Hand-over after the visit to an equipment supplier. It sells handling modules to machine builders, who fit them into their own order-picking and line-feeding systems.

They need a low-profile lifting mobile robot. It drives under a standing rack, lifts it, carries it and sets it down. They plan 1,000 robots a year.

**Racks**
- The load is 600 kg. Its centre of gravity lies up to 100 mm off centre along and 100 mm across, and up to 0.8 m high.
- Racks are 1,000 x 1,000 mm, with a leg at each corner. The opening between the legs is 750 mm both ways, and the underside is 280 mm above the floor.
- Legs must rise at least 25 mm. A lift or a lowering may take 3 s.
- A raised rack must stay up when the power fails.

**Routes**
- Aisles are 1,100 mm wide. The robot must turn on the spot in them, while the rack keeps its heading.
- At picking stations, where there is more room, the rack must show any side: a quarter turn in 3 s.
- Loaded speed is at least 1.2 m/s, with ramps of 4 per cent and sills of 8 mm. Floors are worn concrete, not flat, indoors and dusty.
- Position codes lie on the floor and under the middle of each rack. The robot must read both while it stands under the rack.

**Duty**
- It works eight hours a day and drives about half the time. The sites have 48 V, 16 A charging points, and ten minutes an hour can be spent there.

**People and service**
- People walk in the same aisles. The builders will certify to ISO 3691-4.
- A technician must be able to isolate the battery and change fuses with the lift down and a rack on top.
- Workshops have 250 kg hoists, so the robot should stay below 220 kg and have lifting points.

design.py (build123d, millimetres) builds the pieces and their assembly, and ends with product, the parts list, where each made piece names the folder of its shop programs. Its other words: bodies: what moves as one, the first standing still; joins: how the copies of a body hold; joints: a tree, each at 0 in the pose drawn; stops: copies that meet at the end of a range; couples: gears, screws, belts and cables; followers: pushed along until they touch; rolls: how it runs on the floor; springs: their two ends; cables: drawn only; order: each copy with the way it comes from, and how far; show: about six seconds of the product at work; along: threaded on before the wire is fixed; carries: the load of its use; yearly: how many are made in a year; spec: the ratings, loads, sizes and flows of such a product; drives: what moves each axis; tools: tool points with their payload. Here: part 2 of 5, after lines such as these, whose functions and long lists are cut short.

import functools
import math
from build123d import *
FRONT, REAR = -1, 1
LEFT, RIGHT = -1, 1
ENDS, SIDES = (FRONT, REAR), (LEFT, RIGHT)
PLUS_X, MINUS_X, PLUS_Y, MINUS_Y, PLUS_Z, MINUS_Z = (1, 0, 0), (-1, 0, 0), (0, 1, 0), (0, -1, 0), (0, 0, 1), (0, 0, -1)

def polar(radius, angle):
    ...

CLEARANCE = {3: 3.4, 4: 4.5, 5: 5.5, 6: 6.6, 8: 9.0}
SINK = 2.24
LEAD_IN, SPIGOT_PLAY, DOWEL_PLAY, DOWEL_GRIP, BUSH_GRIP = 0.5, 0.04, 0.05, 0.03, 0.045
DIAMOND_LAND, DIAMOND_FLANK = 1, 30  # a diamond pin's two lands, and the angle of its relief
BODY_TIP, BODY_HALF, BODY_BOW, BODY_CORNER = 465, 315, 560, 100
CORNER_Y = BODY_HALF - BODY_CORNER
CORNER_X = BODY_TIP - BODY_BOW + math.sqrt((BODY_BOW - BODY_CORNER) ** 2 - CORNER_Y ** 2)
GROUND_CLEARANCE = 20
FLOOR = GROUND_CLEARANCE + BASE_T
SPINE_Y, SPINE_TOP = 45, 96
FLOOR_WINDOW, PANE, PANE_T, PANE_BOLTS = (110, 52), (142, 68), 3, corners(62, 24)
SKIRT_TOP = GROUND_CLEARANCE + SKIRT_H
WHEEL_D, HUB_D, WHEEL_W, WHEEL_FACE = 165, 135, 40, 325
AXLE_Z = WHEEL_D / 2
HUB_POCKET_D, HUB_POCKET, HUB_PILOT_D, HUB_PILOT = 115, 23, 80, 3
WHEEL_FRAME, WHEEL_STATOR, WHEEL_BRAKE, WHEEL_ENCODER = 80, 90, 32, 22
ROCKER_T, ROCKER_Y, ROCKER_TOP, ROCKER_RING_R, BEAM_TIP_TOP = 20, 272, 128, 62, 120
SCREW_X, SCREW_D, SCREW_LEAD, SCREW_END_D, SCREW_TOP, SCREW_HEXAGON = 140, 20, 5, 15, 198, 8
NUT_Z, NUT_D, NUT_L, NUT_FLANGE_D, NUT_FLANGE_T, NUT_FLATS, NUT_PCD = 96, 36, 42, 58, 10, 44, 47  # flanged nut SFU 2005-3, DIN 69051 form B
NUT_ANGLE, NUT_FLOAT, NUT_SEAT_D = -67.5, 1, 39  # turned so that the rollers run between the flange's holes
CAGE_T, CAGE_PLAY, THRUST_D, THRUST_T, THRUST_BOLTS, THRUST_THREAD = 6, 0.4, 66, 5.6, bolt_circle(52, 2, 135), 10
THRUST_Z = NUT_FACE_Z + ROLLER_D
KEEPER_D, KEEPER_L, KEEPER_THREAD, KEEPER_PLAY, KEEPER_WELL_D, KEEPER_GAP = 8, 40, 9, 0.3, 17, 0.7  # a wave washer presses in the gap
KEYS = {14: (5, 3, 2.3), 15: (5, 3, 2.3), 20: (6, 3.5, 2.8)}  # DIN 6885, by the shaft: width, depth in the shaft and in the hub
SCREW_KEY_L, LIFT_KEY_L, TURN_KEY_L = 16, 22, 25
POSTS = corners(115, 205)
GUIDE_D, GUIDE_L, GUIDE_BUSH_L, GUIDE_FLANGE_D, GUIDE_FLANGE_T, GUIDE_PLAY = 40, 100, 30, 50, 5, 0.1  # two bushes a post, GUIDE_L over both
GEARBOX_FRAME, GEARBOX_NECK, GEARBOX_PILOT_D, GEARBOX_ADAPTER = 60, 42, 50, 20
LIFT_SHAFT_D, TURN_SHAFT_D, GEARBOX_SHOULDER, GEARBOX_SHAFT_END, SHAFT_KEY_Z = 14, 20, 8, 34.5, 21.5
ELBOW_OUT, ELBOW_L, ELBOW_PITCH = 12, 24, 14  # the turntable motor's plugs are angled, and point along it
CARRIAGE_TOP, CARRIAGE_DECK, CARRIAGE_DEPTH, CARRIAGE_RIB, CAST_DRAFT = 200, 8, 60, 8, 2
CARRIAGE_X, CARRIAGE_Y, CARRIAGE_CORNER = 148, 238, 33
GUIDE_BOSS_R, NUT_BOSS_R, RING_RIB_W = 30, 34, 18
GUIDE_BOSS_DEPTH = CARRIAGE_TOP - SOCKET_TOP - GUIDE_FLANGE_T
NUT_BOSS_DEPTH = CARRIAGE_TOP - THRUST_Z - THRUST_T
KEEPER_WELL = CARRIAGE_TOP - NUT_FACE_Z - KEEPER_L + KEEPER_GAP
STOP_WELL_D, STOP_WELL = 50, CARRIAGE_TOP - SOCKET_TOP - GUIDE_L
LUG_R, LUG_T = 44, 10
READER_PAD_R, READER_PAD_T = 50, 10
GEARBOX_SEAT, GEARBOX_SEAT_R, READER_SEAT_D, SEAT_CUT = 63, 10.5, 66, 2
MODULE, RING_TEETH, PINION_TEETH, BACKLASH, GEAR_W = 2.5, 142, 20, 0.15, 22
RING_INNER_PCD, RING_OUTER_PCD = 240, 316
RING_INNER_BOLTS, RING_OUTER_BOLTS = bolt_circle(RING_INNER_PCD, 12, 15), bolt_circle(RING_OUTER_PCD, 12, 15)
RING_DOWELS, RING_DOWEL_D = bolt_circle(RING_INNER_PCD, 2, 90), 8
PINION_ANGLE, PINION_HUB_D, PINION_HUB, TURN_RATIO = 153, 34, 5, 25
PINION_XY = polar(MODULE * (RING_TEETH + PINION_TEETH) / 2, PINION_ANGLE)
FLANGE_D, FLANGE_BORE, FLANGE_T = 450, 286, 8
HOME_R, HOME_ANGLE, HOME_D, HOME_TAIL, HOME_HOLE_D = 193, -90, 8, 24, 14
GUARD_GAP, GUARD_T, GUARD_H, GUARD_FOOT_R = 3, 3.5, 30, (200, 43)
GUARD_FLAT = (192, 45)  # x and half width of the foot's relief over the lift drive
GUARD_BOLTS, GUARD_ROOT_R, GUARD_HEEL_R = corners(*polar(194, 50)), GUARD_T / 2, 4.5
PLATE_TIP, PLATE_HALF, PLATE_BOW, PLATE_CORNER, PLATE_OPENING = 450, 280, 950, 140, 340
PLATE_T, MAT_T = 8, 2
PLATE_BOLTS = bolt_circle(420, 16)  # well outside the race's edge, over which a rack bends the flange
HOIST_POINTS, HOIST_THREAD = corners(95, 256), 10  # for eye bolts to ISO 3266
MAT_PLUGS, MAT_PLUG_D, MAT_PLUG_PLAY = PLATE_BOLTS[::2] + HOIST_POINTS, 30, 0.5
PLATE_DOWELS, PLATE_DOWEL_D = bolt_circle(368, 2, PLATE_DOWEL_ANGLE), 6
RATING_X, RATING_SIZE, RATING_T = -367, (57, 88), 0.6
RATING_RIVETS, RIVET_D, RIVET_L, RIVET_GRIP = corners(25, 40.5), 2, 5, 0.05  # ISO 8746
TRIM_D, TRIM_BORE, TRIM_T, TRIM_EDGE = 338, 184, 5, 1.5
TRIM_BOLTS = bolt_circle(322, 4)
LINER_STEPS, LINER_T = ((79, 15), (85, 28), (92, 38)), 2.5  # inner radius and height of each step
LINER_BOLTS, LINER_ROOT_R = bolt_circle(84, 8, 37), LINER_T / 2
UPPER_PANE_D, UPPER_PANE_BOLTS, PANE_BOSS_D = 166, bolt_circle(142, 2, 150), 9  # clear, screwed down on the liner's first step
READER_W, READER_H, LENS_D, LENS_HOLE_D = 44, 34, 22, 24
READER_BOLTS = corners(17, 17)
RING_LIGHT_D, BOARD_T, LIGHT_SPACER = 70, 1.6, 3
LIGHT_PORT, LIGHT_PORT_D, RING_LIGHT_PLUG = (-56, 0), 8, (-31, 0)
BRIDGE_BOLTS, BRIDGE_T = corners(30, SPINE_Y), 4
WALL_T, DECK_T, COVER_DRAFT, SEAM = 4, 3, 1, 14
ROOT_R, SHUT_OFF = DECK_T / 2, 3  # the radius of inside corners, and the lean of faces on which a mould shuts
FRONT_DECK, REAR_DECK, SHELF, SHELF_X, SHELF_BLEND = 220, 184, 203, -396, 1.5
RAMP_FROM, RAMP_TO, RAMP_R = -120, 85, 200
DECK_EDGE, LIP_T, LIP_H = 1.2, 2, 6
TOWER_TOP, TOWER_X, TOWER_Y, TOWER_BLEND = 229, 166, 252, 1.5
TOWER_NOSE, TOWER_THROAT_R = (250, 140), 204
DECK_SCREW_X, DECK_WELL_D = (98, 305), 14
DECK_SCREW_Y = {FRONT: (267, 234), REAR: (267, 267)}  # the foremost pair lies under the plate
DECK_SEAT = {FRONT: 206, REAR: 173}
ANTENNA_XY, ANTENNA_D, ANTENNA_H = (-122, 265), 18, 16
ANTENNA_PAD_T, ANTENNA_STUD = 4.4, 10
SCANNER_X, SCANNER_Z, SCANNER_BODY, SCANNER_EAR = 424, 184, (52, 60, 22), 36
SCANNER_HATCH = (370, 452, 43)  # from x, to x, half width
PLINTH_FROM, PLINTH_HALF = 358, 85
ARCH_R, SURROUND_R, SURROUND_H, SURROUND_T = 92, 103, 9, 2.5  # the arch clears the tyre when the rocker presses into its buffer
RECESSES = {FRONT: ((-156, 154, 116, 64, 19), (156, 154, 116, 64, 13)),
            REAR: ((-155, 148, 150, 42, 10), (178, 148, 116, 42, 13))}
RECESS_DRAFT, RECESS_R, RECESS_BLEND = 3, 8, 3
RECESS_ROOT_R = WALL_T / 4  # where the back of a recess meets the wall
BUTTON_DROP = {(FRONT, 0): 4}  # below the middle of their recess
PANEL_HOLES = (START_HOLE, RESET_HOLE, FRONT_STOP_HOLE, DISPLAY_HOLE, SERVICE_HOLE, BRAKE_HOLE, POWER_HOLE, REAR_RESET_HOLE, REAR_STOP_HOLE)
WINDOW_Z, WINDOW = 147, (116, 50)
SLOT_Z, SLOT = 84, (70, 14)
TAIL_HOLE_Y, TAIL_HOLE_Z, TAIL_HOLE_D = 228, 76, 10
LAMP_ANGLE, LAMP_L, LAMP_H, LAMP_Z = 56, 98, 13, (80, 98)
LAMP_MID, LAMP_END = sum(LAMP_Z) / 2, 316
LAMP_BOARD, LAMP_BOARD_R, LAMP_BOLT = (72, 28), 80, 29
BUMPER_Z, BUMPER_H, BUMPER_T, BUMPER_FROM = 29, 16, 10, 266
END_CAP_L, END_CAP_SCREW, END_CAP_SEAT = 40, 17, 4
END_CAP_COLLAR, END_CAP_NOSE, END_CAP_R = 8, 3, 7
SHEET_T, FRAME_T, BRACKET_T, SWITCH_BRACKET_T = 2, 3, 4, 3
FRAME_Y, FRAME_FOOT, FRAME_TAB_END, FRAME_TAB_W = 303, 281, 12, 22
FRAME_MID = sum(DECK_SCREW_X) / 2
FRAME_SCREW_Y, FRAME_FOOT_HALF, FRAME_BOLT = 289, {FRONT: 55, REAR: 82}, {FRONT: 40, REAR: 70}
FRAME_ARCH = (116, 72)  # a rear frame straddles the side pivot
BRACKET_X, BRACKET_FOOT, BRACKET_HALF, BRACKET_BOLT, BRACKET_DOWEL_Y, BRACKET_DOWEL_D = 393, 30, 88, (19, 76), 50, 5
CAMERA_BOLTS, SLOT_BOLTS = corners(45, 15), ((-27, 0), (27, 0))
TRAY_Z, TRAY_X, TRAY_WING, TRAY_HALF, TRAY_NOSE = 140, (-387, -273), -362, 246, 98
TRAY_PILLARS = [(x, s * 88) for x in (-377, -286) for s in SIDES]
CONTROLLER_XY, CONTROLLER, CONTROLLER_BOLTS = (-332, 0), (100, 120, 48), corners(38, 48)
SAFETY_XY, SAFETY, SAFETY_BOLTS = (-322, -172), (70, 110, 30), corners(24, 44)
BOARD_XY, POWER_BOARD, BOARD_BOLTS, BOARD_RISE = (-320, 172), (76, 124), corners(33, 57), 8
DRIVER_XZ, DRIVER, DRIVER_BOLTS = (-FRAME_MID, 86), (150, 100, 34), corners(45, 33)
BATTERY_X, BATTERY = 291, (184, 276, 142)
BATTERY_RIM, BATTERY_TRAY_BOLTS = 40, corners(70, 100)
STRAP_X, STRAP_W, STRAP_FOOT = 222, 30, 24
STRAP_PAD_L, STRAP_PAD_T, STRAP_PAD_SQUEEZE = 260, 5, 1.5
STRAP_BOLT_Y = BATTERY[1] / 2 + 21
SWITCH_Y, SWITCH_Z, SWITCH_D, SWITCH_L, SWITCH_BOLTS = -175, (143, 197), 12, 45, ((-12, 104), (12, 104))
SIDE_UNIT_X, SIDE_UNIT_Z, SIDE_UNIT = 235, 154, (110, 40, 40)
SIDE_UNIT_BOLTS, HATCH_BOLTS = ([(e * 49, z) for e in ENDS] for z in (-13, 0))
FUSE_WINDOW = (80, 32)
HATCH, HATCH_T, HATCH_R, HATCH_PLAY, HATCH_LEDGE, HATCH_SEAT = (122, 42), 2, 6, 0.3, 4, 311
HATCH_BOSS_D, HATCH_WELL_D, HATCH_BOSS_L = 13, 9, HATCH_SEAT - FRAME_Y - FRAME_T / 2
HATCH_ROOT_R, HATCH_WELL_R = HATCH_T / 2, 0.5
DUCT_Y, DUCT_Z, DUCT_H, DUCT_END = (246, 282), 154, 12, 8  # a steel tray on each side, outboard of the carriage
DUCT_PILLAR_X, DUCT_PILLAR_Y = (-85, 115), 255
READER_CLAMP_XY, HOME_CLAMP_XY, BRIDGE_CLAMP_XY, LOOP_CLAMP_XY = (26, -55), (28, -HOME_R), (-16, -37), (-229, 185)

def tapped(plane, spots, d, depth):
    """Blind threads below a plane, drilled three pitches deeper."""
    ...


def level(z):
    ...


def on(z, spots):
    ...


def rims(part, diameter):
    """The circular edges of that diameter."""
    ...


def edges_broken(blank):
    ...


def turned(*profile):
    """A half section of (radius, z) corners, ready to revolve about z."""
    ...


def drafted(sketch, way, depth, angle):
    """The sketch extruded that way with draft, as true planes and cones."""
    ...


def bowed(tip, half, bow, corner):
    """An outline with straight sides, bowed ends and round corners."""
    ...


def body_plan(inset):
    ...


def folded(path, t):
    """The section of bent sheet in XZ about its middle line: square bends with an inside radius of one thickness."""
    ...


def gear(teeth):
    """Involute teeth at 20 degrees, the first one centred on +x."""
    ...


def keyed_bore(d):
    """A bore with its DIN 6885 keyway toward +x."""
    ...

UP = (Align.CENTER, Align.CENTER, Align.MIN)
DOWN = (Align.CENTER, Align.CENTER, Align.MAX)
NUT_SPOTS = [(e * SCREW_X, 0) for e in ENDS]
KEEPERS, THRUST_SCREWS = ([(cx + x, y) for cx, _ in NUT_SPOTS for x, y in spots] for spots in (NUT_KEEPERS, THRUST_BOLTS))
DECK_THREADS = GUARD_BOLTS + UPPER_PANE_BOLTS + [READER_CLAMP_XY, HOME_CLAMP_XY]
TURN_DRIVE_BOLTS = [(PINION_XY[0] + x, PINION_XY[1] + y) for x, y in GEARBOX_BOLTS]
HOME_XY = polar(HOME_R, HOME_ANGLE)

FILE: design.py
RING_THREAD, DOWEL_DEPTH, SCREW_WAY_D = 20, 10, 25
NUT_SEAT = NUT_Z + NUT_L + 2 - THRUST_Z - THRUST_T


def lug_outline(grown=0):
    """The carriage's lug for the turntable drive."""
    with BuildSketch() as lug:
        with Locations((PINION_XY[0] - LUG_R - grown, PINION_XY[1])):
            RectangleRounded(3 * LUG_R, 2 * (LUG_R + grown), LUG_R - 4 + grown, align=(Align.MIN, Align.CENTER))
        split(bisect_by=Plane.YZ.offset(5 - CARRIAGE_X), keep=Keep.BOTTOM)
    return lug.sketch


@functools.cache
def carriage_casting(stock=0):
    """The carriage as cast, deck up at z = 0: a rim, a ring rib under the bearing's bolts and six bosses. Stock lies on the faces that are milled."""
    with BuildSketch() as outline:
        RectangleRounded(2 * CARRIAGE_X, 2 * CARRIAGE_Y, CARRIAGE_CORNER)
        with Locations(NUT_SPOTS):
            Circle(NUT_BOSS_R + 2)
        fillet(outline.vertices().filter_by(lambda v: abs(v.Y) < NUT_BOSS_R + 5 and abs(abs(v.X) - CARRIAGE_X) < 1e-3), 10)
    with BuildSketch() as bays:
        RectangleRounded(2 * (CARRIAGE_X - CARRIAGE_RIB - 3), 2 * (CARRIAGE_Y - CARRIAGE_RIB - 3), CARRIAGE_CORNER)
        Circle((RING_INNER_PCD + RING_RIB_W) / 2, mode=Mode.SUBTRACT)
        Circle((RING_INNER_PCD - RING_RIB_W) / 2)
        with Locations(POSTS):
            Circle(GUIDE_BOSS_R + 1, mode=Mode.SUBTRACT)
        with Locations(NUT_SPOTS):
            Circle(NUT_BOSS_R + 1, mode=Mode.SUBTRACT)
        for x, y in POSTS:
            angle = math.degrees(math.atan2(y, x))
            with Locations(Location(polar(RING_INNER_PCD / 2, angle), angle)):
                Rectangle(math.hypot(x, y) - RING_INNER_PCD / 2, CARRIAGE_RIB, align=(Align.MIN, Align.CENTER), mode=Mode.SUBTRACT)
    pockets = []
    for bay in bays.faces():
        mouth = Pos(0, 0, -CARRIAGE_DEPTH) * Face(bay.outer_wire().offset_2d(-9).offset_2d(9))
        with BuildPart() as pocket:
            add(drafted(mouth, PLUS_Z, CARRIAGE_DEPTH - CARRIAGE_DECK, CAST_DRAFT))
            fillet(pocket.edges().group_by(Axis.Z)[-1], 4)
        pockets.append(pocket.part)
    lean = math.tan(math.radians(CAST_DRAFT))
    with BuildPart() as casting:
        add(drafted(outline.sketch, MINUS_Z, CARRIAGE_DEPTH, CAST_DRAFT))
        add(pockets, mode=Mode.SUBTRACT)
        for spots, r, depth in ((POSTS, GUIDE_BOSS_R, GUIDE_BOSS_DEPTH), (NUT_SPOTS, NUT_BOSS_R - 1, NUT_BOSS_DEPTH), ([(0, 0)], READER_PAD_R, READER_PAD_T + SEAT_CUT)):
            start = CARRIAGE_DEPTH if depth > CARRIAGE_DEPTH else CARRIAGE_DECK
            length = depth - start + stock * (depth > CARRIAGE_DEPTH)
            with Locations(on(-start, spots)):
                Cone(r - lean * length, r, length, align=DOWN)
        fillet(rims(casting, 2 * READER_PAD_R), 2)
        add(drafted(lug_outline(), MINUS_Z, LUG_T + SEAT_CUT, CAST_DRAFT))
        if stock:
            extrude(casting.faces().sort_by(Axis.Z)[-1], stock)
    return casting.part


def make_carriage():
    with BuildPart() as carriage:
        add(carriage_casting())
        with BuildSketch(level(-LUG_T)):
            with Locations(PINION_XY):
                RectangleRounded(GEARBOX_SEAT, GEARBOX_SEAT, GEARBOX_SEAT_R)
        extrude(amount=-SEAT_CUT, mode=Mode.SUBTRACT)
        with Locations((0, 0, -READER_PAD_T)):
            Cylinder(READER_SEAT_D / 2, SEAT_CUT, align=DOWN, mode=Mode.SUBTRACT)
        with Locations(POSTS):
            CounterBoreHole(GUIDE_D / 2, STOP_WELL_D / 2, STOP_WELL)
        with Locations(on(-STOP_WELL, POSTS), [Location((x, y, -GUIDE_BOSS_DEPTH), (180, 0, 0)) for x, y in POSTS]):
            Cone(GUIDE_D / 2, GUIDE_D / 2 + LEAD_IN, LEAD_IN, align=DOWN, mode=Mode.SUBTRACT)
        with Locations([Location((x, y, -NUT_BOSS_DEPTH), (180, 0, 0)) for x, y in NUT_SPOTS]):
            CounterBoreHole(SCREW_WAY_D / 2, NUT_SEAT_D / 2, NUT_SEAT)
            Cone(NUT_SEAT_D / 2, NUT_SEAT_D / 2 + LEAD_IN, LEAD_IN, align=DOWN, mode=Mode.SUBTRACT)
        with Locations(KEEPERS):
            CounterBoreHole(KEEPER_D / 2 + NUT_FLOAT, KEEPER_WELL_D / 2, KEEPER_WELL)
        add(tapped(Plane((0, 0, -NUT_BOSS_DEPTH), x_dir=PLUS_X, z_dir=MINUS_Z), [(x, -y) for x, y in THRUST_SCREWS], 4, THRUST_THREAD), mode=Mode.SUBTRACT)
        add(tapped(Plane.XY, RING_INNER_BOLTS, 8, RING_THREAD), mode=Mode.SUBTRACT)
        with Locations(RING_DOWELS):
            Hole((RING_DOWEL_D - DOWEL_GRIP) / 2, DOWEL_DEPTH + 2)
        with Locations(TURN_DRIVE_BOLTS):
            CounterSinkHole(CLEARANCE[5] / 2, SINK * 5 / 2, counter_sink_angle=90)
        for d, spots in ((GEARBOX_PILOT_D, [PINION_XY]), (LENS_HOLE_D, [(0, 0)]), (CLEARANCE[3], READER_BOLTS), (4, LINER_BOLTS + DECK_THREADS), (LIGHT_PORT_D, [LIGHT_PORT]), (HOME_D, [HOME_XY])):
            with Locations(spots):
                Hole(d / 2)
    return carriage.part


def make_switch_bracket():
    """It lies flat, with y as the height above the floor."""
    with BuildPart() as bracket:
        with BuildSketch():
            with Locations((0, SWITCH_BOLTS[0][1] - 10)):
                RectangleRounded(42, SWITCH_Z[1] - SWITCH_BOLTS[0][1] + 24, 5, align=(Align.CENTER, Align.MIN))
            with Locations([(0, z) for z in SWITCH_Z]):
                SlotCenterToCenter(4, SWITCH_D + 0.4, rotation=90, mode=Mode.SUBTRACT)
        extrude(amount=SWITCH_BRACKET_T)
        with Locations(SWITCH_BOLTS):
            Hole(CLEARANCE[5] / 2)
    return bracket.part


# ---------------------------------------------------------------- turntable

def make_pinion():
    with BuildPart() as pinion:
        extrude(gear(PINION_TEETH), GEAR_W)
        Cylinder(PINION_HUB_D / 2, PINION_HUB, align=DOWN)
        extrude(keyed_bore(TURN_SHAFT_D), GEAR_W, both=True, mode=Mode.SUBTRACT)
        with Locations((0, 0, -PINION_HUB)):
            Cone(TURN_SHAFT_D / 2 + LEAD_IN, TURN_SHAFT_D / 2, LEAD_IN, align=UP, mode=Mode.SUBTRACT)
    return pinion.part


GEARS = (((0, 0), RING_TEETH), (PINION_XY, PINION_TEETH))


def guard_room(grown=0):
    """The room of ring and pinion inside their guard, or grown by the wall its outside."""
    with BuildPart() as room:
        for spot, teeth in GEARS:
            r = MODULE * (teeth + 2) / 2 + GUARD_GAP + grown
            with Locations(spot):
                Cone(r + GUARD_H * math.tan(math.radians(COVER_DRAFT)), r, GUARD_H, align=UP)
        fillet(room.edges(Select.NEW).filter_by(lambda e: e.bounding_box().size.Z > 1), 2 * GUARD_T - grown)
    return room.part


def make_gear_guard():
    """It keeps fingers out of the mesh when the carriage stands above the covers."""
    with BuildPart() as guard:
        add(guard_room(GUARD_T))
        for (spot, _), r in zip(GEARS, GUARD_FOOT_R):
            with Locations(spot):
                Cone(r, r - 0.1, GUARD_T, align=UP)
        add(guard_room(), mode=Mode.SUBTRACT)
        seat, foot = guard.faces().filter_by(Plane.XY).sort_by(Axis.Z)[:2]
        fillet(foot.inner_wires()[0].edges(), GUARD_ROOT_R)
        fillet(seat.inner_wires()[0].edges(), GUARD_HEEL_R)
        with BuildSketch(level(GUARD_T), mode=Mode.PRIVATE) as relief:
            with Locations((-GUARD_FLAT[0], 0)):
                RectangleRounded(20, 2 * GUARD_FLAT[1], 2, align=(Align.MAX, Align.CENTER))
        add(drafted(relief.sketch, MINUS_Z, GUARD_T, 2), mode=Mode.SUBTRACT)
        with Locations(polar(HOME_R + 3, HOME_ANGLE)):
            Cone(HOME_D - 0.4, HOME_D - 0.2, 2 * GUARD_T, align=UP, mode=Mode.SUBTRACT)
        with Locations(GUARD_BOLTS):
            Hole(CLEARANCE[4] / 2 + 0.25)
    return guard.part


def make_turntable_flange():
    with BuildPart() as flange:
        with BuildSketch():
            Circle(FLANGE_D / 2)
            Circle(FLANGE_BORE / 2, mode=Mode.SUBTRACT)
            with Locations(HOME_XY):
                Circle(HOME_HOLE_D / 2, mode=Mode.SUBTRACT)
        extrude(amount=FLANGE_T)
        with Locations(on(FLANGE_T, RING_OUTER_BOLTS)):
            CounterSinkHole(CLEARANCE[8] / 2, SINK * 8 / 2, counter_sink_angle=90)
        for d, spots in ((8, PLATE_BOLTS), (PLATE_DOWEL_D - DOWEL_GRIP, PLATE_DOWELS), (3, TRIM_BOLTS)):
            with Locations(spots):
                Hole(d / 2)
    return flange.part


PLATE_RIVETS = [(RATING_X + x, y) for x, y in RATING_RIVETS]


@functools.cache
def top_blank():
    with BuildPart() as plate:
        extrude(bowed(PLATE_TIP, PLATE_HALF, PLATE_BOW, PLATE_CORNER), PLATE_T)
        Hole(PLATE_OPENING / 2)
        with Locations(on(PLATE_T, PLATE_BOLTS)):
            CounterSinkHole(CLEARANCE[8] / 2, SINK * 8 / 2, counter_sink_angle=90)
        for d, spots in ((PLATE_DOWEL_D + DOWEL_PLAY, PLATE_DOWELS), (RIVET_D, PLATE_RIVETS), (HOIST_THREAD, HOIST_POINTS)):
            with Locations(spots):
                Hole(d / 2)
    return plate.part


def make_top_plate():
    return edges_broken(top_blank())


def make_mat():
    with BuildPart() as mat:
        with BuildSketch():
            add(bowed(PLATE_TIP - 1, PLATE_HALF - 1, PLATE_BOW - 1, PLATE_CORNER - 1))
            Circle(PLATE_OPENING / 2, mode=Mode.SUBTRACT)
            with Locations((RATING_X, 0)):
                RectangleRounded(RATING_SIZE[0] + 3, RATING_SIZE[1] + 3, 3, mode=Mode.SUBTRACT)
            with Locations(MAT_PLUGS):
                Circle((MAT_PLUG_D + MAT_PLUG_PLAY) / 2, mode=Mode.SUBTRACT)
        extrude(amount=MAT_T)
    return mat.part


def make_mat_plug():
    """It lies flush in the mat, and peels off for the screw or the hoist thread under it."""
    with BuildPart() as plug:
        Cylinder(MAT_PLUG_D / 2, MAT_T, align=UP)
    return plug.part


def make_rating_plate():
    with BuildPart() as plate:
        with BuildSketch():
            RectangleRounded(*RATING_SIZE, 2)
        extrude(amount=RATING_T)
        with Locations(RATING_RIVETS):
            Hole((RIVET_D + 0.2) / 2)
    return plate.part


def make_centre_ring():
    with BuildPart() as ring:
        Cylinder(TRIM_D / 2, TRIM_T, align=UP)
        with Locations((0, 0, TRIM_T)):
            CounterSinkHole(TRIM_BORE / 2, TRIM_BORE / 2 + TRIM_EDGE, counter_sink_angle=90)
        with Locations(on(TRIM_T, TRIM_BOLTS)):
            CounterSinkHole(CLEARANCE[3] / 2, SINK * 3 / 2, counter_sink_angle=90)
    return ring.part


def liner_cup(grown):
    """The room of the stepped bore, or grown by the wall its outside. The steps keep their edges, and every other corner is round."""
    lean, z, face = math.tan(math.radians(2)), LINER_T, []
    for k, (r, top) in enumerate(LINER_STEPS):
        face += [(r + grown - lean * (top - z), z - grown), (r + grown, top - grown * (k < len(LINER_STEPS) - 1))]
        z = top
    with BuildPart() as cup:
        with BuildSketch(Plane.XZ) as section:
            Polygon((0, LINER_T - grown), *face, (0, z), align=None)
            for corner in face[::2]:
                fillet(section.vertices().sort_by_distance(corner)[0], LINER_ROOT_R + grown)
            for corner in face[1:-1:2] if grown else ():
                fillet(section.vertices().sort_by_distance(corner)[0], LINER_ROOT_R)
        revolve(axis=Axis.Z)
    return cup.part


def make_bore_liner():
    with BuildPart() as liner:
        add(liner_cup(LINER_T))
        add(liner_cup(0), mode=Mode.SUBTRACT)
        with Locations(on(LINER_T, UPPER_PANE_BOLTS)):
            Cone(PANE_BOSS_D / 2 + 0.2, PANE_BOSS_D / 2, LINER_STEPS[0][1] - LINER_T, align=UP)
        fillet(rims(liner, PANE_BOSS_D + 0.4), LINER_ROOT_R)
        with Locations(UPPER_PANE_BOLTS):
            Cone(CLEARANCE[4] / 2, CLEARANCE[4] / 2 + 0.2, LINER_STEPS[0][1], align=UP, mode=Mode.SUBTRACT)
        for d, spots in ((LENS_HOLE_D, [(0, 0)]), (CLEARANCE[4], LINER_BOLTS), (CLEARANCE[3], READER_BOLTS), (LIGHT_PORT_D, [LIGHT_PORT])):
            with Locations(spots):
                Hole(d / 2)
    return liner.part


def make_upper_pane():
    """It keeps dust and drips from the upward reader and its ring light, and comes out through the centre ring by two screws."""
    with BuildPart() as pane:
        Cylinder(UPPER_PANE_D / 2, PANE_T, align=UP)
        with Locations(UPPER_PANE_BOLTS):
            Hole(CLEARANCE[4] / 2 + 0.25)
    return pane.part


# ---------------------------------------------------------------- sheet metal carriers

BRIDGE_THREAD = (BRIDGE_CLAMP_XY[0], -BRIDGE_CLAMP_XY[1])  # the bridge lies face down


def make_reader_bridge():
    with BuildPart() as bridge:
        with BuildSketch():
            RectangleRounded(78, 2 * SPINE_Y + 14, 6)
        extrude(amount=BRIDGE_T)
        for d, spots in ((LENS_HOLE_D, [(0, 0)]), (CLEARANCE[3], READER_BOLTS), (CLEARANCE[5], BRIDGE_BOLTS), (4, [BRIDGE_THREAD])):
            with Locations(spots):
                Hole(d / 2)
    return bridge.part


def make_floor_pane():
    """It keeps dust from the downward reader and fingers from the belts."""
    with BuildPart() as pane:
        with BuildSketch():
            RectangleRounded(*PANE, 6)
        extrude(amount=PANE_T)
        with Locations(PANE_BOLTS):
            Hole(CLEARANCE[5] / 2)
    return pane.part


def frame_path(end):
    """Foot, web and tabs of a cover frame; x points outward from the web's middle."""
    top = DECK_SEAT[end] - FLOOR - FRAME_T / 2
    return [(FRAME_FOOT - FRAME_Y, FRAME_T / 2), (0, FRAME_T / 2), (0, top), (min(DECK_SCREW_Y[end]) - FRAME_TAB_END - FRAME_Y, top)]


FRAME_TABS = [x - FRAME_MID for x in DECK_SCREW_X]
CLINCH_HOLE = {3: 4.2, 4: 5.4}


def cover_frame(end, side):
    nuts = [(y - FRAME_Y, -end * side * along) for along, y in zip(FRAME_TABS, DECK_SCREW_Y[end])]
    top, span, t = DECK_SEAT[end] - FLOOR, FRAME_TABS[1] + FRAME_TAB_W / 2, FRAME_T
    half = [(FRAME_FOOT_HALF[end], 0), (FRAME_FOOT_HALF[end], 60), (span, top - 30), (span, top), (span - FRAME_TAB_W, top), (span - FRAME_TAB_W, top - 10)]
    unit = (side * (FRAME_MID - SIDE_UNIT_X), SIDE_UNIT_Z - FLOOR)
    with BuildPart() as frame:
        extrude(folded(frame_path(end), t), span, both=True)
        with BuildSketch(Plane.YZ):
            Polygon(*half, *[(-y, z) for y, z in reversed(half)], align=None)
            if end == REAR:
                RectangleRounded(FRAME_ARCH[0], 2 * FRAME_ARCH[1], 10, mode=Mode.SUBTRACT)
            if (end, side) == (REAR, RIGHT):
                with Locations(unit):
                    RectangleRounded(*FUSE_WINDOW, 4, mode=Mode.SUBTRACT)
        extrude(amount=FRAME_Y, both=True, mode=Mode.INTERSECT)
        with Locations([(FRAME_SCREW_Y - FRAME_Y, way * FRAME_BOLT[end], t) for way in ENDS]):
            Hole(CLEARANCE[5] / 2, t)
        with Locations([(x - FRAME_TAB_END, y, top) for x, y in nuts]):
            Box(FRAME_Y, 2 * FRAME_TAB_W, 2 * t, align=(Align.MAX, Align.CENTER, Align.CENTER), mode=Mode.SUBTRACT)
        with Locations(on(top, nuts)):
            Hole(CLINCH_HOLE[4] / 2, t)
        middle, bolts = ((0, DRIVER_XZ[1] - FLOOR), DRIVER_BOLTS) if end == FRONT else (unit, SIDE_UNIT_BOLTS + HATCH_BOLTS * (side == RIGHT))
        with Locations([Plane.YZ * Pos(middle[0] + y, middle[1] + z) for y, z in bolts]):
            Hole(CLEARANCE[4] / 2, t)
    return frame.part


def make_left_driver_frame():
    return cover_frame(FRONT, LEFT)


def make_right_driver_frame():
    return cover_frame(FRONT, RIGHT)


def make_rear_cover_frame():
    return cover_frame(REAR, LEFT)


def make_fuse_box_frame():
    return cover_frame(REAR, RIGHT)


DUCT_PATH = [(y - DUCT_PILLAR_Y + way * SHEET_T / 2, z) for y, way in zip(DUCT_Y, (1, -1)) for z in (DUCT_H, SHEET_T / 2)[::way]]

DUCT_SPAN = DUCT_PILLAR_X[1] - DUCT_PILLAR_X[0]
DUCT_BOLTS = [(0, e * DUCT_SPAN / 2) for e in ENDS]


def make_cable_tray():
    """x points outward from its pillars. It carries the leads over a rocker, with a wall between them and the carriage."""
    with BuildPart() as tray:
        extrude(folded(DUCT_PATH, SHEET_T), DUCT_SPAN / 2 + DUCT_END, both=True)
        with Locations(DUCT_BOLTS):
            Hole(CLEARANCE[5] / 2)
    return tray.part


BRACKET_PATH = [(BRACKET_FOOT, BRACKET_T / 2), (0, BRACKET_T / 2), (0, SCANNER_Z - FLOOR - BRACKET_T / 2), (SCANNER_X - BRACKET_X + 22, SCANNER_Z - FLOOR - BRACKET_T / 2)]
SCANNER_THREADS = [(SCANNER_X - BRACKET_X, s * SCANNER_EAR) for s in SIDES]
BRACKET_DOWEL_HOLES = [(BRACKET_BOLT[0], s * BRACKET_DOWEL_Y) for s in SIDES]


def make_sensor_bracket():
    """x points outward from the web's middle."""
    top, t = SCANNER_Z - FLOOR, BRACKET_T
    half = [(BRACKET_HALF, 0), (BRACKET_HALF, 15), (56, 50), (56, top - 20), (SCANNER_EAR + 8, top - 10), (SCANNER_EAR + 8, top)]
    with BuildPart() as bracket:
        extrude(folded(BRACKET_PATH, t), BRACKET_HALF, both=True)
        with BuildSketch(Plane.YZ):
            Polygon(*half, *[(-y, z) for y, z in reversed(half)], align=None)
        extrude(amount=BRACKET_X, both=True, mode=Mode.INTERSECT)
        with BuildSketch(Plane.YZ):
            with Locations([(y, WINDOW_Z - FLOOR + z) for y, z in CAMERA_BOLTS] + [(y, SLOT_Z - FLOOR) for y, _ in SLOT_BOLTS]):
                Circle(CLEARANCE[4] / 2)
        extrude(amount=t, both=True, mode=Mode.SUBTRACT)
        with Locations([(BRACKET_BOLT[0], s * BRACKET_BOLT[1], t) for s in SIDES]):
            Hole(CLEARANCE[5] / 2, t)
        with Locations(on(t, BRACKET_DOWEL_HOLES)):
            Hole((BRACKET_DOWEL_D + DOWEL_PLAY) / 2, t)
        with Locations(on(top, SCANNER_THREADS)):
            Hole(4 / 2, t)
    return bracket.part


CONTROLLER_SCREWS = [(CONTROLLER_XY[0] + x, CONTROLLER_XY[1] + y) for x, y in CONTROLLER_BOLTS]
SAFETY_SCREWS = [(SAFETY_XY[0] + x, SAFETY_XY[1] + y) for x, y in SAFETY_BOLTS]
BOARD_SCREWS = [(BOARD_XY[0] + x, BOARD_XY[1] + y) for x, y in BOARD_BOLTS]
TRAY_PATH = [(TRAY_X[0], SHEET_T / 2), (TRAY_X[1], SHEET_T / 2), (TRAY_X[1], -16)]


def make_electronics_tray():
    with BuildPart() as tray:
        extrude(folded(TRAY_PATH, SHEET_T), TRAY_HALF, both=True)
        with BuildSketch():
            with Locations([Location((TRAY_WING, s * (TRAY_NOSE + TRAY_HALF / 2))) for s in SIDES]):
                RectangleRounded(60, TRAY_HALF, 6, align=(Align.MAX, Align.CENTER))
        extrude(amount=SHEET_T, mode=Mode.SUBTRACT)
        for d, spots in ((CLEARANCE[6], TRAY_PILLARS), (CLEARANCE[4], CONTROLLER_SCREWS + SAFETY_SCREWS), (CLINCH_HOLE[3], BOARD_SCREWS)):
            with Locations(spots):
                Hole(d / 2)
    return tray.part


BATTERY_TRAY_PATH = [(s * (BATTERY[1] / 2 + 3.5), z) for s, z in ((-1, BATTERY_RIM), (-1, SHEET_T / 2), (1, SHEET_T / 2), (1, BATTERY_RIM))]
BATTERY_TOP = FLOOR + SHEET_T + BATTERY[2]
STRAP_PATH = [(s * (BATTERY[1] / 2 + y), z) for s in SIDES
              for y, z in ((7 + STRAP_FOOT, SHEET_T / 2), (7.5, SHEET_T / 2), (7.5, BATTERY_TOP + STRAP_PAD_T - STRAP_PAD_SQUEEZE - FLOOR + SHEET_T / 2))[::-s]]


def make_battery_tray():
    """x runs across the robot. The heads of its four screws locate the pack."""
    with BuildPart() as tray:
        extrude(folded(BATTERY_TRAY_PATH, SHEET_T), BATTERY[0] / 2, both=True)
        with Locations([(y, x) for x, y in BATTERY_TRAY_BOLTS]):
            Hole(CLEARANCE[5] / 2)
    return tray.part


def make_battery_strap():
    with BuildPart() as strap:
        extrude(folded(STRAP_PATH, SHEET_T), STRAP_W / 2, both=True)
        with Locations([(s * STRAP_BOLT_Y, 0) for s in SIDES]):
            Hole(CLEARANCE[6] / 2)
    return strap.part


# ---------------------------------------------------------------- circuit boards

def bare_board(outline, holes):
    with BuildPart() as board:
        extrude(outline, BOARD_T)
        for d, spots in holes:
            with Locations(spots):
                Hole(d / 2)
    return board.part


def make_power_board():
    return bare_board(Rectangle(*POWER_BOARD), [(3.2, BOARD_BOLTS)])


def make_lamp_board():
    return bare_board(Rectangle(*LAMP_BOARD), [(3.2, [(s * LAMP_BOLT, 0) for s in SIDES])])


def make_ring_light():
    return bare_board(Circle(RING_LIGHT_D / 2), [(LENS_HOLE_D, [(0, 0)]), (3.2, READER_BOLTS)])


# ---------------------------------------------------------------- covers, each built where it stands

REACH = 600  # beyond the robot on every side


def inset_at(z):
    """How far the covers' draft has drawn them in at that height."""
    return (z - SKIRT_TOP) * math.tan(math.radians(COVER_DRAFT))


@functools.cache
def envelope(inset):
    with BuildPart() as solid:
        with BuildSketch(level(SKIRT_TOP)):
            add(body_plan(inset))
        extrude(amount=TOWER_TOP - SKIRT_TOP, taper=COVER_DRAFT)
    return solid.part


@functools.cache
def under_deck(drop, shelf=True):
    """All that lies more than drop below the decks: the shelf, the step, the front deck, the ramp and the rear deck."""
    step = SHELF_X + min(drop, DECK_T)
    with BuildPart() as solid:
        with BuildSketch(Plane.XZ) as side:
            nose = [(step + 1, FRONT_DECK - drop), (step, SHELF - drop), (-REACH, SHELF - drop)] if shelf else [(-REACH, FRONT_DECK - drop)]
            Polygon((-REACH, 0), (REACH, 0), (REACH, REAR_DECK - drop), (RAMP_TO, REAR_DECK - drop), (RAMP_FROM, FRONT_DECK - drop), *nose, align=None)
            fillet(side.vertices().filter_by_position(Axis.X, RAMP_FROM - 1, RAMP_TO + 1), RAMP_R)
            if shelf:
                fillet(side.vertices().sort_by_distance(nose[0])[0], ROOT_R)
        extrude(amount=REACH, both=True)
    return solid.part


def seam_plane(end):
    """The face of a cover at the gap over the axle."""
    return Plane((end * SEAM / 2, 0, SHELF), z_dir=(end, 0, -math.tan(math.radians(SHUT_OFF))))  # the mould shuts in this plane


def end_plane(end, y=0, z=0, x=BODY_TIP + 2):
    """A plane across one end that looks outward, with its y up."""
    return Plane((end * x, y, z), x_dir=(0, end, 0), z_dir=(end, 0, 0))


def panel(end, recess, along=0):
    """The floor of a recess, square to the bow."""
    y, z, _, _, depth = RECESSES[end][recess]
    radius = BODY_BOW - inset_at(z)
    out = Vector(end * math.sqrt(radius ** 2 - y ** 2), y, 0) / radius
    middle = Vector(end * (BODY_TIP - BODY_BOW), 0, z - BUTTON_DROP.get((end, recess), 0)) + out * (radius - depth) + Vector(-out.Y, out.X, 0) * end * along
    return Plane(middle, x_dir=(-out.Y, out.X, 0), z_dir=out)


@functools.cache
def recess_pocket(end, recess, grown=0):
    y, z, width, height, _ = RECESSES[end][recess]
    floor = panel(end, recess).offset(-grown)
    with BuildPart() as pocket:
        with BuildSketch(end_plane(end, y, z, BODY_TIP - 3), mode=Mode.PRIVATE) as mouth:
            RectangleRounded(width + 2 * grown + 2, height + 2 * grown + 2, RECESS_R + grown)
        add(drafted(mouth.sketch, (-end, 0, 0), 80, RECESS_DRAFT))
        split(bisect_by=floor)
        fillet(pocket.faces().sort_by(Axis(floor.origin, floor.z_dir))[0].edges(), RECESS_BLEND + grown)
    return pocket.part


def lamp_plane(side, radius=0):
    """A plane in a front corner that looks out through the lamp, with its y up."""
    out = Vector(*polar(1, 180 - side * LAMP_ANGLE), 0)
    return Plane(Vector(-CORNER_X, side * CORNER_Y, LAMP_MID) + out * radius, x_dir=(-out.Y, out.X, 0), z_dir=out)


def lamp_bars(play):
    with BuildSketch() as bars:
        with Locations([(0, z - LAMP_MID) for z in LAMP_Z]):
            SlotOverall(LAMP_L + 2 * play, LAMP_H + 2 * play)
    return bars.sketch


HATCH_PLANE = Plane((SIDE_UNIT_X, HATCH_SEAT, SIDE_UNIT_Z), x_dir=MINUS_X, z_dir=PLUS_Y)


def hatch_outline(grown):
    with BuildSketch() as outline:
        RectangleRounded(HATCH[0] + 2 * grown, HATCH[1] + 2 * grown, HATCH_R + grown)
    return outline.sketch


@functools.cache
def wall_openings(end):
    """The windows, slots and panel holes of one end."""
    with BuildPart() as tools:
        for z, size, bevel in ((SLOT_Z, SLOT, 8), (WINDOW_Z, WINDOW, 20))[:2 if end == FRONT else 1]:
            with BuildSketch(end_plane(end, 0, z, BODY_TIP), mode=Mode.PRIVATE) as mouth:
                RectangleRounded(size[0] + 4, size[1] + 2, 6)
            add(drafted(mouth.sketch, (-end, 0, 0), 11, bevel))
        for hole_end, recess, along, d in PANEL_HOLES:
            if hole_end == end:
                middle = panel(end, recess, along).offset(-DECK_T / 2).origin
                with Locations(end_plane(end, middle.Y, middle.Z, abs(middle.X))):
                    Cone(d / 2 + 0.2, d / 2 + 0.6, 14)
        if end == REAR:
            add(drafted(HATCH_PLANE.offset(WALL_T) * hatch_outline(HATCH_PLAY + 0.15), MINUS_Y, WALL_T, 2))
            add(drafted(HATCH_PLANE * hatch_outline(-HATCH_LEDGE), MINUS_Y, WALL_T, 2))
        for side in SIDES:
            if end == REAR:
                with Locations(end_plane(end, side * TAIL_HOLE_Y, TAIL_HOLE_Z, CORNER_X + BODY_CORNER + 2)):
                    Cone(TAIL_HOLE_D / 2 - 0.3, TAIL_HOLE_D / 2 + 0.3, 20)
            else:
                outside = lamp_plane(side, BODY_CORNER + 1)
                add(drafted(outside * lamp_bars(0.6), -outside.z_dir, 24, 1))
                # The slots' rear ends are square to the side, so that a slide can draw them
                flank = Plane((-LAMP_END - LAMP_L / 2, side * (BODY_HALF + 1), LAMP_MID), x_dir=(-side, 0, 0), z_dir=(0, side, 0))
                add(drafted(flank * lamp_bars(0.4), -flank.z_dir, 12, 1))
    return tools.part


@functools.cache
def wheel_arch():
    """Its legs spread behind the wheel surrounds."""
    x, z = polar(ARCH_R, SHUT_OFF)
    foot = x + (AXLE_Z + z) * math.tan(math.radians(SHUT_OFF))
    with BuildPart() as arch:
        with BuildSketch(Plane.XZ):
            with Locations((0, AXLE_Z)):
                Circle(ARCH_R)
            Polygon((-foot, 0), (foot, 0), (x, AXLE_Z + z), (-x, AXLE_Z + z), align=None)
        extrude(amount=REACH, both=True)
    return arch.part


@functools.cache
def wall_room(end):
    """The room inside a wall, into which the backs of its recesses blend."""
    with BuildPart() as room:
        add(envelope(WALL_T))
        add([recess_pocket(end, k, DECK_T) for k in range(2)], mode=Mode.SUBTRACT)
        fillet(room.edges(Select.NEW), RECESS_ROOT_R)
    return room.part


def cover_wall(end):
    with BuildPart() as wall:
        add(envelope(0))
        add([recess_pocket(end, k) for k in range(2)], mode=Mode.SUBTRACT)
        fillet(wall.edges(Select.NEW), RECESS_ROOT_R + DECK_T)  # for an even wall
        add(wall_room(end), mode=Mode.SUBTRACT)
        add(under_deck(DECK_T), mode=Mode.INTERSECT)
        split(bisect_by=seam_plane(end))
        add([wall_openings(end), wheel_arch()], mode=Mode.SUBTRACT)
    return wall.part


def make_front_wall():
    return cover_wall(FRONT)


def make_rear_wall():
    return cover_wall(REAR)


@functools.cache
def hatch_wells():
    with BuildPart() as wells:
        with Locations(on(HATCH_T - HATCH_BOSS_L, HATCH_BOLTS)):
            Cone(HATCH_WELL_D / 2 - 0.15, HATCH_WELL_D / 2, HATCH_BOSS_L, align=UP)
        fillet(wells.edges().group_by(Axis.Z)[0], HATCH_WELL_R)
    return wells.part


def make_hatch_lid():
    """Its back lies at z = 0, in the wall's rebate; two bosses stand on the frame behind the wall."""
    with BuildPart() as lid:
        extrude(hatch_outline(0), HATCH_T, taper=2)
        with Locations(HATCH_BOLTS):
            Cone(HATCH_BOSS_D / 2 - 0.15, HATCH_BOSS_D / 2, HATCH_BOSS_L, align=DOWN)
            Hole(CLEARANCE[4] / 2 + 0.25)
        fillet(rims(lid, HATCH_BOSS_D), HATCH_ROOT_R)
        add(hatch_wells(), mode=Mode.SUBTRACT)
    return lid.part


@functools.cache
def tower(inset):
    """The tower round the lift, over both decks."""
    half = [(TOWER_NOSE[0], -TOWER_NOSE[1]), TOWER_NOSE, (TOWER_X, TOWER_Y), (-TOWER_X, TOWER_Y)]
    with BuildPart() as solid:
        with BuildSketch(level(REAR_DECK - 10)) as plan:
            Polygon(*half, *[(-x, -y) for x, y in half], align=None)
            offset(amount=-inset, kind=Kind.INTERSECTION)
            fillet(plan.vertices(), 8 - inset)
        extrude(amount=TOWER_TOP - inset - REAR_DECK + 10, taper=COVER_DRAFT)
        fillet(solid.edges().group_by(Axis.Z)[-1], 4 - inset)
    return solid.part


@functools.cache
def plinth(inset):
    """The rear scanner's plinth."""
    with BuildPart() as solid:
        with BuildSketch(level(REAR_DECK - 10)) as plan:
            with Locations((PLINTH_FROM + inset, 0)):
                Rectangle(BODY_TIP, 2 * (PLINTH_HALF - inset), align=(Align.MIN, Align.CENTER))
            add(body_plan(5.5 + inset), mode=Mode.INTERSECT)
            fillet(plan.vertices(), 8 - inset)
        extrude(amount=SHELF - inset - REAR_DECK + 10, taper=COVER_DRAFT)
        if inset:
            fillet(solid.edges().group_by(Axis.Z)[-1], ROOT_R)
    return solid.part


def deck_screws(end):
    return [(end * x, s * y) for s in SIDES for x, y in zip(DECK_SCREW_X, DECK_SCREW_Y[end])]


@functools.cache
def deck_wells(end):
    """The counterbores of the cover screws."""
    with BuildPart() as wells:
        with Locations(on(DECK_SEAT[end] + DECK_T, deck_screws(end))):
            Cone(DECK_WELL_D / 2 - 0.3, DECK_WELL_D / 2 + 0.3, 24, align=UP)
        fillet(wells.edges().group_by(Axis.Z)[0], ROOT_R)
    return wells.part


@functools.cache
def deck_openings(end):
    """The way for carriage, ring and pinion, and the scanner's hatch, which is long enough for the cover to be drawn off the wheel."""
    start, stop, half = SCANNER_HATCH
    with BuildPart() as tools:
        with BuildSketch(level(TOWER_TOP - DECK_T)):
            RectangleRounded(2 * CARRIAGE_X + 10, 2 * CARRIAGE_Y + 10, CARRIAGE_CORNER)
            Circle(TOWER_THROAT_R)
            add(lug_outline(5))
        extrude(amount=DECK_T)
        with BuildSketch(level(TOWER_TOP - DECK_T), mode=Mode.PRIVATE) as hatch:
            with Locations((end * (start + stop) / 2, 0)):
                RectangleRounded(stop - start + 1, 2 * half + 1, 6)
        add(drafted(hatch.sketch, MINUS_Z, TOWER_TOP - SHELF + 1, COVER_DRAFT))
    return tools.part


def deck_lip(end):
    """The rib under the deck's edge that centres it in the wall."""
    top = FRONT_DECK if end == FRONT else REAR_DECK
    inset = WALL_T + inset_at(top - DECK_T) + 0.1
    with BuildPart() as lip:
        add(drafted(level(top) * body_plan(inset), MINUS_Z, 32, 0.6))
        add(drafted(level(top - 32) * body_plan(inset + LIP_T + 0.2), PLUS_Z, 32, 0.6), mode=Mode.SUBTRACT)
        add(under_deck(DECK_T / 2), mode=Mode.INTERSECT)
        add(under_deck(DECK_T + LIP_H), mode=Mode.SUBTRACT)
        with BuildSketch(Plane.XZ):
            Polygon((end * 125, top - 40), (end * (abs(SHELF_X) - 25), top - 40), (end * (abs(SHELF_X) - 15), top), (end * 115, top), align=None)
        extrude(amount=REACH, both=True, mode=Mode.INTERSECT)
    return lip.part


def deck_rooms(end):
    return [under_deck(DECK_T), tower(DECK_T)] + [plinth(DECK_T)] * (end == REAR)


def rounded_top(upper):
    """The body up to a deck, with the deck's rounded edge."""
    with BuildPart() as solid:
        add(envelope(0))
        add(upper, mode=Mode.INTERSECT)
        fillet(solid.edges().filter_by(lambda e: e.bounding_box().min.Z > REAR_DECK - 1 and not (e.geom_type == GeomType.LINE and e.bounding_box().size.Y > 1)), DECK_EDGE)
    return solid.part


def step_blends():
    """What the blends take from the brow of the shelf's step, and what they add at its root."""
    corner_points = [(SHELF_X - 10, SHELF), (SHELF_X, SHELF), (SHELF_X + 1, FRONT_DECK), (SHELF_X + 10, FRONT_DECK), (SHELF_X + 10, SHELF - 5), (SHELF_X - 10, SHELF - 5)]
    with BuildSketch(Plane.XZ) as sharp:
        Polygon(*corner_points, align=None)
    with BuildSketch(Plane.XZ) as blended:
        Polygon(*corner_points, align=None)
        fillet(blended.vertices().filter_by_position(Axis.X, SHELF_X - 1, SHELF_X + 2), SHELF_BLEND)
    with BuildPart() as brow:
        extrude(sharp.sketch - blended.sketch, REACH, both=True)
    with BuildPart() as root:
        extrude(blended.sketch - sharp.sketch, REACH, both=True)
        add(envelope(DECK_EDGE + 0.3), mode=Mode.INTERSECT)
    return brow.part, root.part


def cover_deck(end):
    with BuildPart() as deck:
        add(rounded_top(under_deck(0, shelf=False)))
        if end == FRONT:
            split(bisect_by=Plane((SHELF_X, 0, SHELF), z_dir=(FRONT_DECK - SHELF, 0, -1)))
            with BuildPart():
                add(rounded_top(Box(2 * REACH, 2 * REACH, SHELF, align=UP, mode=Mode.PRIVATE)))
                split(bisect_by=Plane((SHELF_X, 0, SHELF), z_dir=(FRONT_DECK - SHELF, 0, -1)), keep=Keep.BOTTOM)
            brow, root = step_blends()
            add(brow, mode=Mode.SUBTRACT)
            add(root)
        add(tower(0))
        fillet(deck.edges(Select.NEW), TOWER_BLEND)
        if end == REAR:
            add(plinth(0))
            fillet(deck.edges(Select.NEW), ROOT_R)
        for room in deck_rooms(end):
            add(room, mode=Mode.SUBTRACT)
        split(bisect_by=seam_plane(end))
        add(deck_lip(end))
        with BuildPart():
            with Locations(on(DECK_SEAT[end], deck_screws(end))):
                Cone(DECK_WELL_D / 2 + 1.8, DECK_WELL_D / 2 + 2.4, 24, align=UP)
            add(under_deck(DECK_T / 2), mode=Mode.INTERSECT)
        fillet(deck.edges(Select.NEW), ROOT_R)
        add([deck_wells(end), deck_openings(end)], mode=Mode.SUBTRACT)
        with Locations(on(DECK_SEAT[end], deck_screws(end))):
            Hole(CLEARANCE[4] / 2 + 0.25, 2 * DECK_T)
        if end == FRONT:
            with Locations([(ANTENNA_XY[0], s * ANTENNA_XY[1], FRONT_DECK) for s in SIDES]):
                Cone(ANTENNA_D / 2 + 0.4, ANTENNA_D / 2 + 0.2, DECK_T - 0.5, align=DOWN)
                with Locations((0, 0, -1)):
                    Cone(6.2, 6.5, ANTENNA_PAD_T - 1, align=DOWN)
                Cone(3.2, 3.4, 4 * DECK_T, mode=Mode.SUBTRACT)
    return deck.part


def make_front_deck():
    return cover_deck(FRONT)


def make_rear_deck():
    return cover_deck(REAR)


def surround_section(inset):
    """The bead round the wheel, in XZ: steep toward the tyre, and rolling away into the cover."""
    inner, outer, high = ARCH_R + inset, SURROUND_R - 1.6 * inset, SURROUND_H - inset
    with BuildSketch(Plane.XZ) as section:
        with BuildLine():
            Polyline((inner + 0.3, high), (inner, 0), (outer, 0), (outer - 0.1, 1))
            ThreePointArc((outer - 0.1, 1), (0.4 * inner + 0.6 * outer, 0.76 * high), (inner + 0.3, high))
        make_face()
        fillet(section.vertices().sort_by(Axis.Y)[-1], 3 - inset)
    return section.sketch


def wheel_surround(hand):
    """Half of the bead, about the axle, with its back at z = 0."""
    lean = math.tan(math.radians(2))
    with BuildPart() as surround:
        revolve(surround_section(0), Axis.Z)
        revolve(surround_section(SURROUND_T), Axis.Z, mode=Mode.SUBTRACT)
        split(bisect_by=Plane((hand * SEAM / 2, 0, 0), z_dir=(hand, 0, -lean)))
        split(bisect_by=Plane((0, GROUND_CLEARANCE - AXLE_Z, 0), z_dir=(0, 1, -lean)))
    return surround.part


def make_left_hand_surround():
    return wheel_surround(LEFT)


def make_right_hand_surround():
    return wheel_surround(RIGHT)


LENS_FLANGE_T = 2


def corner_cone(inset):
    """The cover's corner, about the y axis of a lamp's plane."""
    with BuildPart() as cone:
        Cone(BODY_CORNER - inset - inset_at(LAMP_MID - 30), BODY_CORNER - inset - inset_at(LAMP_MID + 30), 60, rotation=(-90, 0, 0))
    return cone.part


def make_lamp_lens():
    """Two bars that stand through the cover, on a flange with two bosses for the lamp board."""
    with BuildPart() as lens:
        with BuildSketch(level(LAMP_BOARD_R - 10)):
            RectangleRounded(LAMP_L + 10, LAMP_Z[1] - LAMP_Z[0] + LAMP_H + 8, 8)
        extrude(amount=40, taper=1)
        add(corner_cone(WALL_T), mode=Mode.INTERSECT)
        with BuildPart():
            extrude(level(LAMP_BOARD_R - 4) * lamp_bars(0), 30, taper=1)
            add(corner_cone(-0.5), mode=Mode.INTERSECT)
        add(corner_cone(WALL_T + LENS_FLANGE_T), mode=Mode.SUBTRACT)
        with BuildPart(mode=Mode.SUBTRACT):
            extrude(level(LAMP_BOARD_R - 4) * lamp_bars(-2), 30, taper=1)
            add(corner_cone(2), mode=Mode.INTERSECT)
        with BuildPart():
            with Locations([(s * LAMP_BOLT, 0, LAMP_BOARD_R) for s in SIDES]):
                Cone(2.8, 3.1, 14, align=UP)
            add(corner_cone(WALL_T + 0.5), mode=Mode.INTERSECT)
        with Locations([(s * LAMP_BOLT, 0, LAMP_BOARD_R) for s in SIDES]):
            Cylinder(2.3 / 2, 8.5, align=UP, mode=Mode.SUBTRACT)
    return lens.part


def make_bumper_end_cap():
    """Its back lies at z = 0, and it tapers away from the safety edge toward +x: a round collar, and a round nose."""
    half, lean = BUMPER_H / 2 + 1, math.tan(math.radians(2))
    slope = math.degrees(math.atan2(BUMPER_T - END_CAP_NOSE, END_CAP_L - END_CAP_COLLAR))
    with BuildSketch(Plane.YZ) as section:
        Polygon(*((s * (half + lean * depth), -depth) for s in SIDES for depth in (2 * BUMPER_T, 0)[::s]), align=None)
        fillet(section.vertices().group_by(Axis.Y)[-1], END_CAP_R)
    with BuildPart() as cap:
        with BuildSketch():
            Rectangle(END_CAP_L, 4 * half, align=(Align.MIN, Align.CENTER))
        extrude(amount=BUMPER_T + 1, taper=2)
        for angle in (0, slope):
            extrude(Pos(END_CAP_COLLAR, 0, BUMPER_T) * Rot(0, angle, 0) * section.sketch, END_CAP_L, both=True, mode=Mode.INTERSECT)
        with Locations((END_CAP_SCREW, 0, BUMPER_T)):
            CounterBoreHole(CLEARANCE[4] / 2, 4.5, BUMPER_T - END_CAP_SEAT)
    return cap.part


# ---------------------------------------------------------------- standard parts

HEX_KEY = {3: 2.5, 4: 3, 5: 4, 6: 5, 8: 6}
CAP_HEAD = {3: 5.5, 4: 7, 5: 8.5, 6: 10, 8: 13}


@functools.cache
def make_screw(standard, d, length):
    """ISO 4762 cap, ISO 7380 button and ISO 10642 countersunk screws."""
    r, tip = d / 2, min(0.12 * d, 0.6)
    head = {"ISO4762": [(r, 0), (CAP_HEAD[d] / 2, 0), (CAP_HEAD[d] / 2, 0.9 * d), (CAP_HEAD[d] / 2 - 0.1 * d, d), (0, d)],
            "ISO7380": [(r, 0), (0.95 * d, 0), (0.95 * d, 0.08 * d), (0.78 * d, 0.32 * d), (0.4 * d, 0.55 * d), (0, 0.55 * d)],
            "ISO10642": [(r, r - SINK * r), (SINK * r, 0), (0, 0)]}[standard]
    with BuildPart() as screw:
        revolve(turned((0, -length), (r - tip, -length), (r, tip - length), *head), Axis.Z)
        with BuildSketch(level(head[-1][1])):
            RegularPolygon(HEX_KEY[d] / 2 * (1 if standard == "ISO4762" else 0.8), 6, major_radius=False)
        extrude(amount=-0.4 * d, mode=Mode.SUBTRACT)
    return screw.part


def make_tapping_screw():
    with BuildPart() as screw:
        revolve(turned((0, -9.5), (0.3, -9.5), (1.45, -7.2), (1.45, 0), (2.75, 0), (2.75, 1.4), (1.8, 2.4), (0, 2.4)), Axis.Z)
    return screw.part


def make_drive_rivet():
    # Its three grooves are drawn as an even oversize
    r = (RIVET_D + RIVET_GRIP) / 2
    with BuildPart() as rivet:
        revolve(turned((0, -RIVET_L), (r - 0.3, -RIVET_L), (r, 0.6 - RIVET_L), (r, 0), (1.8, 0), (1.5, 0.7), (0.7, 1.3), (0, 1.3)), Axis.Z)
    return rivet.part


def make_dowel(d, length):
    with BuildPart() as dowel:
        Cylinder(d / 2, length, align=UP)
        chamfer(dowel.edges().filter_by(GeomType.CIRCLE), LEAD_IN)
    return dowel.part


def make_diamond_pin(d, length):
    """Its lower half is pressed in. Its head bears on two lands toward x, and takes up 0.25 or more of pitch error along y."""
    waist = DIAMOND_LAND / 2 + d / 2 * math.tan(math.radians(DIAMOND_FLANK))
    half = [(d / 2, -DIAMOND_LAND / 2), (d / 2, DIAMOND_LAND / 2), (0, waist)]
    with BuildPart() as pin:
        add(make_dowel(d - DOWEL_PLAY, length))
        with BuildSketch():
            Polygon(*half, *[(-x, -y) for x, y in half], align=None)
        extrude(amount=length, mode=Mode.INTERSECT)
        add(make_dowel(d, length / 2))
    return pin.part


def make_sleeve(bore, *steps):
    """A round part with a plain bore; each step is (diameter, from z, to z)."""
    with BuildPart() as sleeve:
        for d, low, high in steps:
            with Locations((0, 0, low)):
                Cylinder(d / 2, high - low, align=UP)
        if bore:
            Hole(bore / 2)
    return sleeve.part


def make_nut(d, flats, height):
    with BuildPart() as nut:
        with BuildSketch():
            RegularPolygon(flats / 2, 6, major_radius=False)
            Circle(d / 2, mode=Mode.SUBTRACT)
        extrude(amount=height)
    return nut.part


def make_key(shaft_d, length, round_ends=True):
    """It stands along z, and its seat faces -x."""
    width = KEYS[shaft_d][0]
    with BuildPart() as key:
        with BuildSketch(Plane.YZ):
            if round_ends:
                SlotOverall(length, width, rotation=90)
            else:
                Rectangle(width, length)
        extrude(amount=width)
    return key.part


def key_seat(shaft_d, z):
    return Pos(shaft_d / 2 - KEYS[shaft_d][1], 0, z)


SCREW_KEY, LIFT_KEY, TURN_KEY = (SCREW_END_D, SCREW_KEY_L), (LIFT_SHAFT_D, LIFT_KEY_L), (TURN_SHAFT_D, TURN_KEY_L, False)
PILLAR_H, DUCT_PILLAR_H = TRAY_Z - FLOOR, DUCT_Z - FLOOR


def make_pillar(d, flats, height):
    with BuildPart() as pillar:
        with BuildSketch():
            RegularPolygon(flats / 2, 6, major_radius=False)
        extrude(amount=height)
        Cylinder(d / 2, 7, align=DOWN)
        with Locations((0, 0, height)):
            Hole(d / 2, 12)
    return pillar.part


def make_die_spring(outside, inside, free, fitted, rate):
    # Its coils are drawn as a tube
    return make_sleeve(inside, (outside, 0, fitted))


def make_shoulder_screw():
    """Its shoulder seats at z = 0."""
    with BuildPart() as screw:
        add(make_sleeve(0, (6, -KEEPER_THREAD, 0), (KEEPER_D, 0, KEEPER_L), (13, KEEPER_L, KEEPER_L + 5.5)))
        with BuildSketch(screw.faces().sort_by(Axis.Z)[-1]):
            RegularPolygon(2, 6, major_radius=False)
        extrude(amount=-3, mode=Mode.SUBTRACT)
    return screw.part


# ---------------------------------------------------------------- bought drive parts

SOCKET_H, PLUG_H = 5, 17


def sockets(places, d=10):
    """Keyed sockets with their latching plugs in them, each (x, y, z, the way it faces)."""
    with BuildPart() as row:
        with Locations([Plane((x, y, z), z_dir=way) for x, y, z, way in places]):
            Cylinder(d / 2, SOCKET_H, align=UP)
            Cylinder(d / 2 - 0.5, PLUG_H, align=UP)
            with Locations((d / 2 - 0.3, 0)):
                Box(1.6, 2, 2 * SOCKET_H, align=UP)
    return row.solids()


def motor_section(frame, length, bore, socket=False, elbow=None):
    """A length of square servo frame below z = 0. An angled socket stands elbow off the middle."""
    with BuildPart() as section:
        with BuildSketch() as square:
            Rectangle(frame, frame)
            chamfer(square.vertices(), frame / 7)
        extrude(amount=-length)
        for d, depth in bore:
            Hole(d / 2, depth)
        if elbow is not None:
            with Locations(Plane((-frame / 2, elbow, socket - length), z_dir=MINUS_X)):
                Cylinder(7, ELBOW_OUT + 7, align=UP)
            with Locations((-frame / 2 - ELBOW_OUT, elbow, socket - length)):
                Cylinder(6, ELBOW_L, align=UP)
        elif socket:
            add(sockets([(-frame / 2, 0, socket - length, (-1, 0, 0))], 14))
    return section.part


def make_stator(frame, length, elbow=None):
    with BuildPart() as stator:
        add(motor_section(frame, length, [(frame / 5 + 0.1, length)], 12, elbow))
        with Locations((0, 0, -length / 2)):
            Cylinder(0.28 * frame + 0.5, length - 23, mode=Mode.SUBTRACT)
    return stator.part


def make_rotor(frame, length, nose, tail):
    return make_sleeve(0, (frame / 5, -length - tail, nose), (0.56 * frame, 12 - length, -12), (0.6 * frame, -length - 14, -length - 8))


RELEASE_PLUGS = [(WHEEL_FRAME / 2, 0, -WHEEL_BRAKE / 2, PLUS_X)]


def make_brake(frame, length, plugs=()):
    with BuildPart() as brake:
        add(motor_section(frame, length, [(frame / 5 + 0.6, length)]))
        with Locations((0, 0, -11)):
            Cylinder(0.3 * frame + 1, 6.6, mode=Mode.SUBTRACT)
        if plugs:
            add(sockets(plugs))
    return brake.part


def make_encoder(frame, length, elbow=None):
    return motor_section(frame, length, [(frame / 5 + 1, 8)], length / 2, elbow)


OUTPUT_FACE = WHEEL_FACE - WHEEL_W + HUB_POCKET + HUB_PILOT - (ROCKER_Y - ROCKER_T / 2)
